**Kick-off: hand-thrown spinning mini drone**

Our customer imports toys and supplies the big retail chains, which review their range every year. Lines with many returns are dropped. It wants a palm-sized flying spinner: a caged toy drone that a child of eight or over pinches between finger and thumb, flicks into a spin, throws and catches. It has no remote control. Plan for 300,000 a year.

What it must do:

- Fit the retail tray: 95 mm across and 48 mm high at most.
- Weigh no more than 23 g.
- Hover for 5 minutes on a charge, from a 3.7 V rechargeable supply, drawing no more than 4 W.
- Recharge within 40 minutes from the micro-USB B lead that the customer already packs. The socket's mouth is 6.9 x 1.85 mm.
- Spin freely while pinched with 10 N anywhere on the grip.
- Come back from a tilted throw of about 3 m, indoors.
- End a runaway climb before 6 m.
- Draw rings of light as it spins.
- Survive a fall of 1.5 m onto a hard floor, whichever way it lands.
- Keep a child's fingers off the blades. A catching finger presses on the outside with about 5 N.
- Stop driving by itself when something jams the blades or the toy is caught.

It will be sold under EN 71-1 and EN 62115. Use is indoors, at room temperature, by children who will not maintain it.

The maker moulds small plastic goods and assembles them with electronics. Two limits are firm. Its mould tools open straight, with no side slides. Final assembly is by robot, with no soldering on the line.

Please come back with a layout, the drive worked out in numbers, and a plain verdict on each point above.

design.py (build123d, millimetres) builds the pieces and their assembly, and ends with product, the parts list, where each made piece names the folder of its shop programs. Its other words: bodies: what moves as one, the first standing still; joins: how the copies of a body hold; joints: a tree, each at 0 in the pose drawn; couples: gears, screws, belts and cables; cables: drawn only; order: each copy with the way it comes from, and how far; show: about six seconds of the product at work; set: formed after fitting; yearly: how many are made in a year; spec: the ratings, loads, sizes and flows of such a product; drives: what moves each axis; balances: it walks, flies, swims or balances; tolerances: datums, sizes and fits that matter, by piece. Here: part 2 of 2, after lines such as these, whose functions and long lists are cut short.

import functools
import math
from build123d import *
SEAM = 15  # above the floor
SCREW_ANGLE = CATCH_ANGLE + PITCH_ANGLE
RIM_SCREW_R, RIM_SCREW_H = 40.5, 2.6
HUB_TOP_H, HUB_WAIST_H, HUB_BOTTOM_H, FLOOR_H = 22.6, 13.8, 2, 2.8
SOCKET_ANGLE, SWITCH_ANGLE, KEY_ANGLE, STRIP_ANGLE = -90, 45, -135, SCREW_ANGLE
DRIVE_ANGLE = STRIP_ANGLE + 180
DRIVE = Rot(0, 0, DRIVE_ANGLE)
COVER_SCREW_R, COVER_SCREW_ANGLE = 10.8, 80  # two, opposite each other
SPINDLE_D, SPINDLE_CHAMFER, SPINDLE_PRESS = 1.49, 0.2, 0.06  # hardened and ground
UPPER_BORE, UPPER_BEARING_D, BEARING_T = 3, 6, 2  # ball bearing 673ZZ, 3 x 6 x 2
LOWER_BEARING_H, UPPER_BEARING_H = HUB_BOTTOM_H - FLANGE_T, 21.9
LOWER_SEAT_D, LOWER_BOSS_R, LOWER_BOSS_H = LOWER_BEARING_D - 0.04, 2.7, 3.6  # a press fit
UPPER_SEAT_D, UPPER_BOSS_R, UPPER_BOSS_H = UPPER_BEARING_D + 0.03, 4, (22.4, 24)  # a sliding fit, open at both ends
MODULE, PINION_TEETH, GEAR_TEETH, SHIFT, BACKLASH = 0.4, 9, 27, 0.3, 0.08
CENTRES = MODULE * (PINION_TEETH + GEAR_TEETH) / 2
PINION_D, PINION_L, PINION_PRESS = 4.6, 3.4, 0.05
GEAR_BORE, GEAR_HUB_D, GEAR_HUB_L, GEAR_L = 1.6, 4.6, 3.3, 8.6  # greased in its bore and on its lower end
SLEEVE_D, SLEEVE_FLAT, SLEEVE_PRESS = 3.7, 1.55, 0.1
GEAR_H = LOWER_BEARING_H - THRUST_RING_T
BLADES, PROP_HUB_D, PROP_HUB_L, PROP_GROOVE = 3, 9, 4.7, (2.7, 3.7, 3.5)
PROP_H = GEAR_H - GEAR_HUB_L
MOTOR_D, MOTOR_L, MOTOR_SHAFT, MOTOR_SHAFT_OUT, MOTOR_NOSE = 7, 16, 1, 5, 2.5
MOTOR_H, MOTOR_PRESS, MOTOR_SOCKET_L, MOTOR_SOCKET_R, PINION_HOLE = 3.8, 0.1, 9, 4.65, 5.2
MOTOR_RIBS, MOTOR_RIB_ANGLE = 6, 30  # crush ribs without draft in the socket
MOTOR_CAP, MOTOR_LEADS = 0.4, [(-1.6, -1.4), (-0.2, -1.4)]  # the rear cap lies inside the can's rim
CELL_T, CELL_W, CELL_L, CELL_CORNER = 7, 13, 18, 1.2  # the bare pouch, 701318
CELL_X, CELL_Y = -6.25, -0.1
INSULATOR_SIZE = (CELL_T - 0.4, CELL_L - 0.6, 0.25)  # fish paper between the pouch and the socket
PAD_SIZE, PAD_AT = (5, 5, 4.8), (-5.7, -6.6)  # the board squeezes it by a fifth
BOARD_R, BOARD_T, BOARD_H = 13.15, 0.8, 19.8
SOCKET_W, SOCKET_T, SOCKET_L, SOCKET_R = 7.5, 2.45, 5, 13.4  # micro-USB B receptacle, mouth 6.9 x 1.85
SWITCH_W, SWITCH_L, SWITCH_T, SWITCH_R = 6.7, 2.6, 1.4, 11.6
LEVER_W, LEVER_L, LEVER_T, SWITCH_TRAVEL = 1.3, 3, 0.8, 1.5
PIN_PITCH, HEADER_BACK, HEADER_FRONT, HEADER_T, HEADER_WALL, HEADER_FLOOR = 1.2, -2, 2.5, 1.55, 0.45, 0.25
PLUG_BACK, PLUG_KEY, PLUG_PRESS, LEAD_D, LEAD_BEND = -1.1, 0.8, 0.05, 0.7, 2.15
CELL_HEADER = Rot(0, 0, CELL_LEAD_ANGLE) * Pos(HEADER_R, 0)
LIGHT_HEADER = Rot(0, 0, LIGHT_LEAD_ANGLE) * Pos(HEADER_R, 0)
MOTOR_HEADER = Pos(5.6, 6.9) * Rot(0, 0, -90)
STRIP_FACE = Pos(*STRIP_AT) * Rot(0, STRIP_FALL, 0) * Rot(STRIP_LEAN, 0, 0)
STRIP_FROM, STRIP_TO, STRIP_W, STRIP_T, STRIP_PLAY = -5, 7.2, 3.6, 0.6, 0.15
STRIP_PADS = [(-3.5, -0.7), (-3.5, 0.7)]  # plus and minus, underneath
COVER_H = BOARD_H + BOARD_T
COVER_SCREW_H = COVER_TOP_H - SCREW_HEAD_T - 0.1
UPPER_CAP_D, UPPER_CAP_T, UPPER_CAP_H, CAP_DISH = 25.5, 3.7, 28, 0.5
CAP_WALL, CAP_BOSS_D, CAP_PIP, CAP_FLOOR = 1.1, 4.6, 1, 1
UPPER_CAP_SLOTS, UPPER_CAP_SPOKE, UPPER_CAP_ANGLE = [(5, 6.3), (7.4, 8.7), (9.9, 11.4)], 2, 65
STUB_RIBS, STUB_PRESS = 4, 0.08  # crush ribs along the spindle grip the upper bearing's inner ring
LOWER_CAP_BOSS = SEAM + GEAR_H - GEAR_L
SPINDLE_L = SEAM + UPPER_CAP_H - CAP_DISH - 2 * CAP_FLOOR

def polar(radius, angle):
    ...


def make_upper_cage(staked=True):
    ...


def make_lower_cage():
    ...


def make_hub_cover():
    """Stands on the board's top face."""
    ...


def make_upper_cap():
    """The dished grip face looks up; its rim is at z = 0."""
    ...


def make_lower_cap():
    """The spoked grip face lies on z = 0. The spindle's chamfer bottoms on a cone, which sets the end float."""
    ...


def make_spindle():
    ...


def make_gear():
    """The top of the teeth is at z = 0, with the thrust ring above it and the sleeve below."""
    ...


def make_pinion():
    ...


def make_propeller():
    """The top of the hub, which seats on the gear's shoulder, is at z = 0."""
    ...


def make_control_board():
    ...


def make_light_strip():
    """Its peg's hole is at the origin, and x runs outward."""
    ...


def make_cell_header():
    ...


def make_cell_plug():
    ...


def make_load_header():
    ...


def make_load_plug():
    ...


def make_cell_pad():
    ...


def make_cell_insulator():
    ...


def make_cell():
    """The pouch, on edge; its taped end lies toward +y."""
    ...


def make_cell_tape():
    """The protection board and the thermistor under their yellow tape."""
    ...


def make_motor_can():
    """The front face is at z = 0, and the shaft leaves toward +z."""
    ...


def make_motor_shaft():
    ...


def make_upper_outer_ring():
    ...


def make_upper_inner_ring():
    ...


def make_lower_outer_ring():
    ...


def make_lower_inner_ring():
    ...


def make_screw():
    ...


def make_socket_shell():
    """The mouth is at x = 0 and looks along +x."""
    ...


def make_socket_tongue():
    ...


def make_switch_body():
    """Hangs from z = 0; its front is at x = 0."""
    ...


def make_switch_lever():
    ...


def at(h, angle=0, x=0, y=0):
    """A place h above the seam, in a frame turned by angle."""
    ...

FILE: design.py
if __name__ == "__main__":
    screw, load_header, load_plug = make_screw(), make_load_header(), make_load_plug()
    motor = at(MOTOR_H, DRIVE_ANGLE, CENTRES) * Rot(180, 0, 0)
    cell, board_top = at(FLOOR_H, DRIVE_ANGLE, CELL_X, CELL_Y), at(COVER_H, DRIVE_ANGLE)
    assembly = Compound(children=[
        Location((0, 0, 0)) * make_lower_cap(),  # Lower cap-1
        Location((0, 0, CAP_FLOOR)) * make_spindle(),  # Spindle-1
        at(UPPER_CAP_H, UPPER_CAP_ANGLE) * make_upper_cap(),  # Upper cap-1
        at(UPPER_BEARING_H) * make_upper_inner_ring(),  # Upper bearing inner ring-1
        at(UPPER_BEARING_H) * make_upper_outer_ring(),  # Upper bearing outer ring-1
        at(LOWER_BEARING_H) * make_lower_inner_ring(),  # Lower bearing inner ring-1
        at(LOWER_BEARING_H) * make_lower_outer_ring(),  # Lower bearing outer ring-1
        at(0) * make_upper_cage(),  # Upper cage-1
        at(0) * make_lower_cage(),  # Lower cage-1
        at(COVER_H) * make_hub_cover(),  # Hub cover-1
        *[at(RIM_SCREW_H, SCREW_ANGLE + 90 * k, RIM_SCREW_R) * screw for k in range(4)],  # Screw
        *[at(COVER_SCREW_H, DRIVE_ANGLE + COVER_SCREW_ANGLE + 180 * k, COVER_SCREW_R) * screw for k in range(2)],  # Screw
        at(GEAR_H, DRIVE_ANGLE) * make_gear(),  # Gear-1
        at(PROP_H, DRIVE_ANGLE) * make_propeller(),  # Propeller-1
        motor * make_motor_can(),  # Motor can-1
        motor * make_motor_shaft(),  # Motor shaft-1
        at(MOTOR_H - MOTOR_SHAFT_OUT, DRIVE_ANGLE, CENTRES) * make_pinion(),  # Pinion-1
        cell * make_cell(),  # Cell-1
        cell * make_cell_tape(),  # Cell protection-1
        at(FLOOR_H + CELL_W, DRIVE_ANGLE, CELL_X, CELL_Y) * make_cell_insulator(),  # Cell insulator-1
        at(FLOOR_H + CELL_W + INSULATOR_SIZE[2], DRIVE_ANGLE, *PAD_AT) * make_cell_pad(),  # Cell pad-1
        at(BOARD_H, DRIVE_ANGLE) * make_control_board(),  # Control board-1
        at(BOARD_H, SOCKET_ANGLE, SOCKET_R) * make_socket_shell(),  # USB socket shell-1
        at(BOARD_H, SOCKET_ANGLE, SOCKET_R) * make_socket_tongue(),  # USB socket tongue-1
        at(BOARD_H, SWITCH_ANGLE, SWITCH_R) * make_switch_body(),  # Switch body-1
        at(BOARD_H, SWITCH_ANGLE, SWITCH_R, -SWITCH_TRAVEL / 2) * make_switch_lever(),  # Switch lever-1
        board_top * CELL_HEADER * make_cell_header(),  # Cell header-1
        board_top * CELL_HEADER * make_cell_plug(),  # Cell plug-1
        *[board_top * place * load_header for place in (MOTOR_HEADER, LIGHT_HEADER)],  # Load header
        *[board_top * place * load_plug for place in (MOTOR_HEADER, LIGHT_HEADER)],  # Load plug
        at(0, STRIP_ANGLE) * STRIP_FACE * Pos(0, 0, -STRIP_T) * make_light_strip(),  # Light strip-1
    ])


def lead(colour, *points):
    """A lead on the cage, through ((x, y, h), direction) in the drive's frame."""
    way = [["cage", list((at(0, DRIVE_ANGLE) * Pos(place)).position), list((DRIVE * Pos(Vector(along).normalized())).position)] for place, along in points]
    return {"d": LEAD_D, "finish": f"{colour} plastic", "through": way}


def seen_from(frame, place, along):
    return (frame * Pos(place)).position, (frame * Pos(along)).position - frame.position


def from_plug(frame, ways, pin):
    """A lead leaves its plug, and bends down through the board's notch."""
    y, h = (pin - (ways + 1) / 2) * PIN_PITCH, COVER_H + (HEADER_T + HEADER_FLOOR) / 2
    return [seen_from(frame, (HEADER_FRONT, y, h), (1, 0, 0)), seen_from(frame, (HEADER_FRONT + LEAD_BEND, y, h - LEAD_BEND), (0, 0, -1))]


def cell_lead(colour, pin):
    """Its loop beside the spindle lets the plug be drawn out of the hub."""
    leaves, falls = from_plug(CELL_HEADER, 3, pin)
    level, y, h = leaves[0].Z - 2 * LEAD_BEND, 9.3 - pin * PIN_PITCH, 12.8 - pin * PIN_PITCH
    return lead(colour, leaves, falls, (leaves[0] - (0, 0, 2 * LEAD_BEND), -leaves[1]), ((-0.5, y, level), (1, 0, 0)),
                ((LEAD_BEND - 0.5, y, level - LEAD_BEND), (0, 0, -1)), ((-0.5, (y + 9.5) / 2, h), (-1, 0.25 * pin, -0.1)),
                ((CELL_X + CELL_T / 2 - 0.2, 9.5, h), (-1, 0.15 * pin, 0)))


def motor_lead(colour, pin):
    (end, along), (x, y) = from_plug(MOTOR_HEADER, 2, pin)[0], MOTOR_LEADS[pin - 1]
    return lead(colour, (end, along), ((CENTRES + x, y + LEAD_BEND, end.Z), (0, -1, 0)), ((CENTRES + x, y, MOTOR_H + MOTOR_L - MOTOR_CAP), (0, 0, -1)))


def light_lead(colour, pin):
    """Along the hub's wall, out under the socket, and under the vane to the strip."""
    side = (1.5 - pin) * 0.9
    pad = seen_from(Rot(0, 0, 180) * STRIP_FACE, (*STRIP_PADS[pin - 1], -STRIP_T - LEAD_D / 2), (1, 0, 0))
    return lead(colour, *from_plug(LIGHT_HEADER, 2, pin), ((-11.7, 1.2, 15 + side), (0.1, 1, -0.5)), ((-10.9, 5 + side, 10.6), (0, 0.25, -1)),
                ((-13.6, 5.5 + side, 7.6), (-1, -0.15, -0.1)), ((-19, 2.7 + side, 7.7), (-1, -0.5, 0.3)), ((-23.3, 1.2 + 1.3 * side, 8.4 - 0.7 * side), (-1, -0.1, 0.3)), pad)


def fit(d, z, band):
    """The band of a round seat on the piece's own axis."""
    return {"at": [0, 0, z], "d": d, "size": band}


MOTOR = "coreless motor 7 x 16, shaft 1, 3.7 V, 63000 rpm"
CELL = ("lithium polymer pouch cell 701318, 7 x 13 x 20, 3.7 V, 0.1 Ah, 25C, for fast charge at 3C, "
        "with protection board that trips at 3 A and 10k NTC thermistor")
UPPER_BEARING, LOWER_BEARING = "ball bearing 673ZZ, 3 x 6 x 2", "flanged ball bearing F681XZZ, 1.5 x 4 x 2"
SOCKET = "micro-USB B receptacle, surface mount, 5 V 1.8 A"
SWITCH = "slide switch SPDT, 6.7 x 2.6, 1.5 mm travel, lever 3, right angle, 0.3 A"
HEADERS, PLUGS = ([f"Cell {kind}-1", f"Load {kind}-1", f"Load {kind}-2"] for kind in ("header", "plug"))
Z, DOWNWARD = [0, 0, 1], [0, 0, -1]
SEAT_BAND, BORE_BAND, SLEEVE_BAND, RIB_BAND = [-0.04, 0.03], [-0.035, 0.03], [-0.035, 0.035], 0.05  # fits, closer than usual for a mould
RIB_PLACES = [polar((MOTOR_D - MOTOR_PRESS) / 2, MOTOR_RIB_ANGLE + 360 * k / MOTOR_RIBS) for k in range(MOTOR_RIBS)]
RIB_FACES = [list((DRIVE * Pos(CENTRES + x, y, MOTOR_H + MOTOR_SOCKET_L / 2)).position) for x, y in RIB_PLACES]

product = {
    "name": "Flying finger spinner, a toy drone",
    "yearly": 300000,
    "pieces": {
        "Upper cage": {"folder": "upper_cage", "material": "PP", "finish": "#17151a plastic", "set": True},
        "Lower cage": {"folder": "lower_cage", "material": "PP", "finish": "#17151a plastic"},
        "Hub cover": {"folder": "hub_cover", "material": "PP", "finish": "black plastic"},
        "Upper cap": {"folder": "upper_cap", "material": "PP-GF30", "finish": "black plastic"},
        "Lower cap": {"folder": "lower_cap", "material": "acetal (POM)", "finish": "black plastic"},
        "Propeller": {"folder": "propeller", "material": "PP", "finish": "white plastic"},
        "Gear": {"folder": "gear", "material": "PA6", "finish": "white plastic"},
        "Pinion": {"folder": "pinion", "material": "acetal (POM)", "finish": "white plastic"},
        "Spindle": {"folder": "spindle", "material": "stainless steel 420", "finish": "stainless steel"},
        "Control board": {"folder": "control_board", "material": "FR4", "finish": "green plastic"},
        "Light strip": {"folder": "light_strip", "material": "FR4", "finish": "white plastic"},
        "Cell pad": {"folder": "cell_pad", "material": "foam", "finish": "black foam"},
        "Cell insulator": {"folder": "cell_insulator", "material": "card", "finish": "grey card"},
        "Motor can": {"bought": MOTOR, "material": "steel, nickel plated", "finish": "nickel", "grams": 2.7},
        "Motor shaft": {"bought": MOTOR, "material": "stainless steel", "finish": "steel", "grams": 0.15},
        "Cell": {"bought": CELL, "material": "foil pouch, lithium polymer", "finish": "silver foil", "grams": 2.55},
        "Cell protection": {"bought": CELL, "material": "circuit board under polyimide tape", "finish": "yellow tape", "grams": 0.25},
        "Upper bearing outer ring": {"bought": UPPER_BEARING, "material": "bearing steel", "finish": "steel", "grams": 0.15},
        "Upper bearing inner ring": {"bought": UPPER_BEARING, "material": "bearing steel", "finish": "steel", "grams": 0.05},
        "Lower bearing outer ring": {"bought": LOWER_BEARING, "material": "bearing steel", "finish": "steel", "grams": 0.12},
        "Lower bearing inner ring": {"bought": LOWER_BEARING, "material": "bearing steel", "finish": "steel", "grams": 0.03},
        "Cell header": {"bought": "Pico-EZmate header 78171-0003, 3 ways, 1.2 pitch, 2.5 A", "material": "LCP", "finish": "black plastic", "grams": 0.04},
        "Cell plug": {"bought": "Pico-EZmate plug 78172-0003, 3 ways, keyed, crimped, 2.5 A", "material": "nylon", "finish": "black plastic", "grams": 0.03},
        "Load header": {"bought": "Pico-EZmate header 78171-0002, 2 ways, 1.2 pitch, 2.5 A", "material": "LCP", "finish": "black plastic", "grams": 0.03},
        "Load plug": {"bought": "Pico-EZmate plug 78172-0002, 2 ways, keyed, crimped, 2.5 A", "material": "nylon", "finish": "black plastic", "grams": 0.02},
        "Screw": {"bought": "TAPPING 1.2x6"},
        "USB socket shell": {"bought": SOCKET, "material": "stainless steel", "finish": "nickel", "grams": 0.17},
        "USB socket tongue": {"bought": SOCKET, "material": "LCP", "finish": "black plastic", "grams": 0.05},
        "Switch body": {"bought": SWITCH, "material": "steel, tin plated", "finish": "nickel", "grams": 0.08},
        "Switch lever": {"bought": SWITCH, "material": "nylon", "finish": "#d8c48a plastic", "grams": 0.01},
    },
    "bodies": {
        # The lower inner ring is a sliding fit on the spindle, and the upper outer ring in the cover
        "grip": ["Lower cap-1", "Spindle-1", "Upper cap-1", "Upper bearing inner ring-1", "Lower bearing inner ring-1"],
        "cage": ["Upper cage-1", "Lower cage-1", "Hub cover-1", "Upper bearing outer ring-1", "Lower bearing outer ring-1", "Motor can-1",
                 "Cell-1", "Cell protection-1", "Cell pad-1", "Cell insulator-1", "Control board-1", "USB socket shell-1", "USB socket tongue-1",
                 "Switch body-1", "Light strip-1", *HEADERS, *PLUGS, *[f"Screw-{k}" for k in range(1, 7)]],
        "propeller": ["Gear-1", "Propeller-1"],
        "motor rotor": ["Motor shaft-1", "Pinion-1"],
        "switch lever": ["Switch lever-1"],
    },
    "joins": [
        ["Upper cap-1", "Spindle-1", "overmould"], ["Spindle-1", "Lower cap-1", "press"],
        ["Lower bearing outer ring-1", "Upper cage-1", "press"], ["Upper bearing inner ring-1", "Upper cap-1", "press"],
        ["Upper cage-1", "Lower cage-1", "snap"], ["Motor can-1", "Upper cage-1", "press"], ["Upper cage-1", "Light strip-1", "stake"],
        ["Pinion-1", "Motor shaft-1", "press"], ["Propeller-1", "Gear-1", "press"],
        ["Cell pad-1", "Cell insulator-1", "glue"], ["Cell insulator-1", "Cell-1", "glue"],  # self-adhesive
        ["Cell protection-1", "Cell-1", "glue"],  # the cell's maker welds it to the tabs and tapes it on
        ["USB socket shell-1", "Control board-1", "solder"], ["Switch body-1", "Control board-1", "solder"],
        *[[name, "Control board-1", "solder"] for name in HEADERS], *[[*pair, "press"] for pair in zip(PLUGS, HEADERS)],
    ],
    "joints": [
        {"name": "cage spin", "type": "hinge", "on": "grip", "moves": "cage", "at": [0, 0, SEAM + (LOWER_BEARING_H + UPPER_BEARING_H + BEARING_T) / 2],
            "axis": Z},
        # The gear's sleeve runs on the spindle; its turn is counted against the cage, which carries the motor
        {"name": "propeller", "type": "hinge", "on": "cage", "moves": "propeller", "at": [0, 0, SEAM + PROP_H], "axis": DOWNWARD},
        {"name": "motor", "type": "hinge", "on": "cage", "moves": "motor rotor", "at": list(at(MOTOR_H, DRIVE_ANGLE, CENTRES).position), "axis": DOWNWARD},
        {"name": "switch", "type": "slide", "on": "cage", "moves": "switch lever", "at": list(at(BOARD_H - SWITCH_T / 2, SWITCH_ANGLE, SWITCH_R).position),
         "axis": [*polar(1, SWITCH_ANGLE + 90), 0], "range": [0, SWITCH_TRAVEL]},
    ],
    "couples": [{"follows": "motor", "drive": "propeller", "ratio": -GEAR_TEETH / PINION_TEETH, "between": ["Pinion-1", "Gear-1"]}],
    # The motor has the fast winding, taken as 0.55 mN m an ampere and 0.8 ohm. A hover takes 1 A: 1.2 mN m at 12,600 rpm against the cage.
    # Full throttle on a half-charged cell gives 14,000 rpm and 1.2 times the weight. The peak is that of the current limit, 2.4 A.
    "drives": [{"joint": "propeller", "by": ["Motor can-1", "Motor shaft-1"], "rated": 0.0014, "peak": 0.0033, "speed": 84000}],
    "balances": True,
    # Rails: VBUS, 5 V 0.27 A from the micro-USB socket, to the charger. It reads the thermistor on the pouch by the white lead,
    #        and charges only between 0 and 45 C.
    #        VBAT, 3.7 V from the protected cell by the red and black leads, 2.5 A at most, to the motor and the lights.
    #        +3V0, 10 mA from the regulator behind the slide switch, to the controller, the gyroscope and the barometer.
    # Motor: by the red and blue leads, with a flywheel diode, through two MOSFETs and a shunt in series. The controller pulses one of them;
    #        the other conducts only while the switch is on. The controller's comparator ends each pulse at 2.4 A, and 0.2 s at that limit is a jam: it stops.
    # Light strip: a small MOSFET, by the red and white leads, 25 mA. The sensors lie on the control board.
    # The gyroscope reads to 330 rpm, enough to tell a flick from a catch. The toy flies on a set motor current, and so on a set thrust;
    # the barometer, zeroed at each throw, only ends a climb of more than 5 m.
    # All of it turns with the cage, so no lead crosses a joint.
    "cables": [
        cell_lead("red", 1), cell_lead("black", 2), cell_lead("white", 3),
        motor_lead("red", 1), motor_lead("blue", 2),
        light_lead("red", 1), light_lead("white", 2),
    ],
    "order": [
        {"put": ["Upper cage-1"]},
        {"put": ["Light strip-1"], "from": DOWNWARD, "travel": 12},  # its plug goes in through the window under the socket
        {"group": "motor", "steps": [{"put": ["Motor can-1", "Motor shaft-1"]}, {"put": ["Pinion-1"], "from": DOWNWARD, "travel": 8}]},
        {"put": ["@motor"], "from": Z, "travel": 30},
        {"put": ["Cell-1", "Cell protection-1"], "from": Z, "travel": 25},
        {"put": ["Cell insulator-1"], "from": Z, "travel": 10},
        {"put": ["Cell pad-1"], "from": Z, "travel": 10},
        {"group": "board", "steps": [{"put": ["Control board-1"]}, {"put": ["USB socket shell-1", "USB socket tongue-1"], "from": DOWNWARD, "travel": 5},
                                     {"put": ["Switch body-1", "Switch lever-1"], "from": DOWNWARD, "travel": 5}, {"put": HEADERS, "from": Z, "travel": 5}]},
        {"put": ["@board"], "from": Z, "travel": 10},  # the leads stand in its notches, with their plugs outside the hub
        {"put": PLUGS, "from": Z, "travel": 5},
        {"put": ["Hub cover-1"], "from": Z, "travel": 10},
        {"put": ["Screw-5", "Screw-6"], "from": Z, "travel": 10},
        {"group": "axle", "steps": [{"put": ["Spindle-1"]}, {"put": ["Upper cap-1"], "from": Z, "travel": 8},  # in the cap's mould
                                    {"put": ["Upper bearing outer ring-1", "Upper bearing inner ring-1"], "from": DOWNWARD, "travel": 40}]},
        {"put": ["@axle"], "from": Z, "travel": 45},  # the bearing slides into its greased seat
        # From here on the toy lies on its upper cap until the lower one is on.
        {"put": ["Lower bearing outer ring-1", "Lower bearing inner ring-1"], "from": DOWNWARD, "travel": 20},
        {"group": "rotor", "steps": [{"put": ["Gear-1"]}, {"put": ["Propeller-1"], "from": DOWNWARD, "travel": 8}]},
        {"put": ["@rotor"], "from": DOWNWARD, "travel": 20},
        {"put": ["Lower cap-1"], "from": DOWNWARD, "travel": 10},
        {"put": ["Lower cage-1"], "from": DOWNWARD, "travel": 20},
        {"put": ["Screw-1", "Screw-2", "Screw-3", "Screw-4"], "from": Z, "travel": 12},
    ],
    "show": [
        {"move": {"switch": SWITCH_TRAVEL}, "seconds": 0.6},
        {"light": True, "seconds": 0.4},
        {"move": {"cage spin": 360}, "seconds": 1.5},
        {"move": {"cage spin": 1440, "propeller": 5400}, "seconds": 3.5, "steady": True},
    ],
    "tolerances": {
        "Upper cage": {"datums": [[LOWER_BOSS_R, 0, HUB_BOTTOM_H], [LOWER_SEAT_D / 2, 0, FLOOR_H]],
                       "features": [fit(LOWER_SEAT_D, FLOOR_H, SEAT_BAND), *[{"at": face, "place": RIB_BAND} for face in RIB_FACES]]},
        "Hub cover": {"features": [fit(UPPER_SEAT_D, UPPER_BEARING_H + BEARING_T / 2 - COVER_H, [-0.02, 0.06])]},
        "Upper cap": {"features": [fit(UPPER_BORE + STUB_PRESS, UPPER_BEARING_H + BEARING_T / 2 - UPPER_CAP_H, SLEEVE_BAND)]},
        "Lower cap": {"features": [fit(SPINDLE_D - SPINDLE_PRESS, LOWER_CAP_BOSS / 2, BORE_BAND)]},
        "Pinion": {"features": [fit(MOTOR_SHAFT - PINION_PRESS, PINION_L / 2, BORE_BAND)]},
        "Gear": {"features": [fit(GEAR_BORE, -GEAR_L / 2, [-0.055, 0.01]), fit(SLEEVE_D, 2 - GEAR_L, SLEEVE_BAND)]},
        "Propeller": {"features": [fit(SLEEVE_D - SLEEVE_PRESS, -PROP_HUB_L / 2, SLEEVE_BAND)]},
        "Spindle": {"features": [fit(SPINDLE_D, SPINDLE_L / 2, "h6")]},
    },
    "spec": {"size": [85, 85, 43], "grams": 20, "volts": 3.7, "watts": 4, "run_hours": 0.085, "use": "toy, held", "drop_mm": 1500},
}
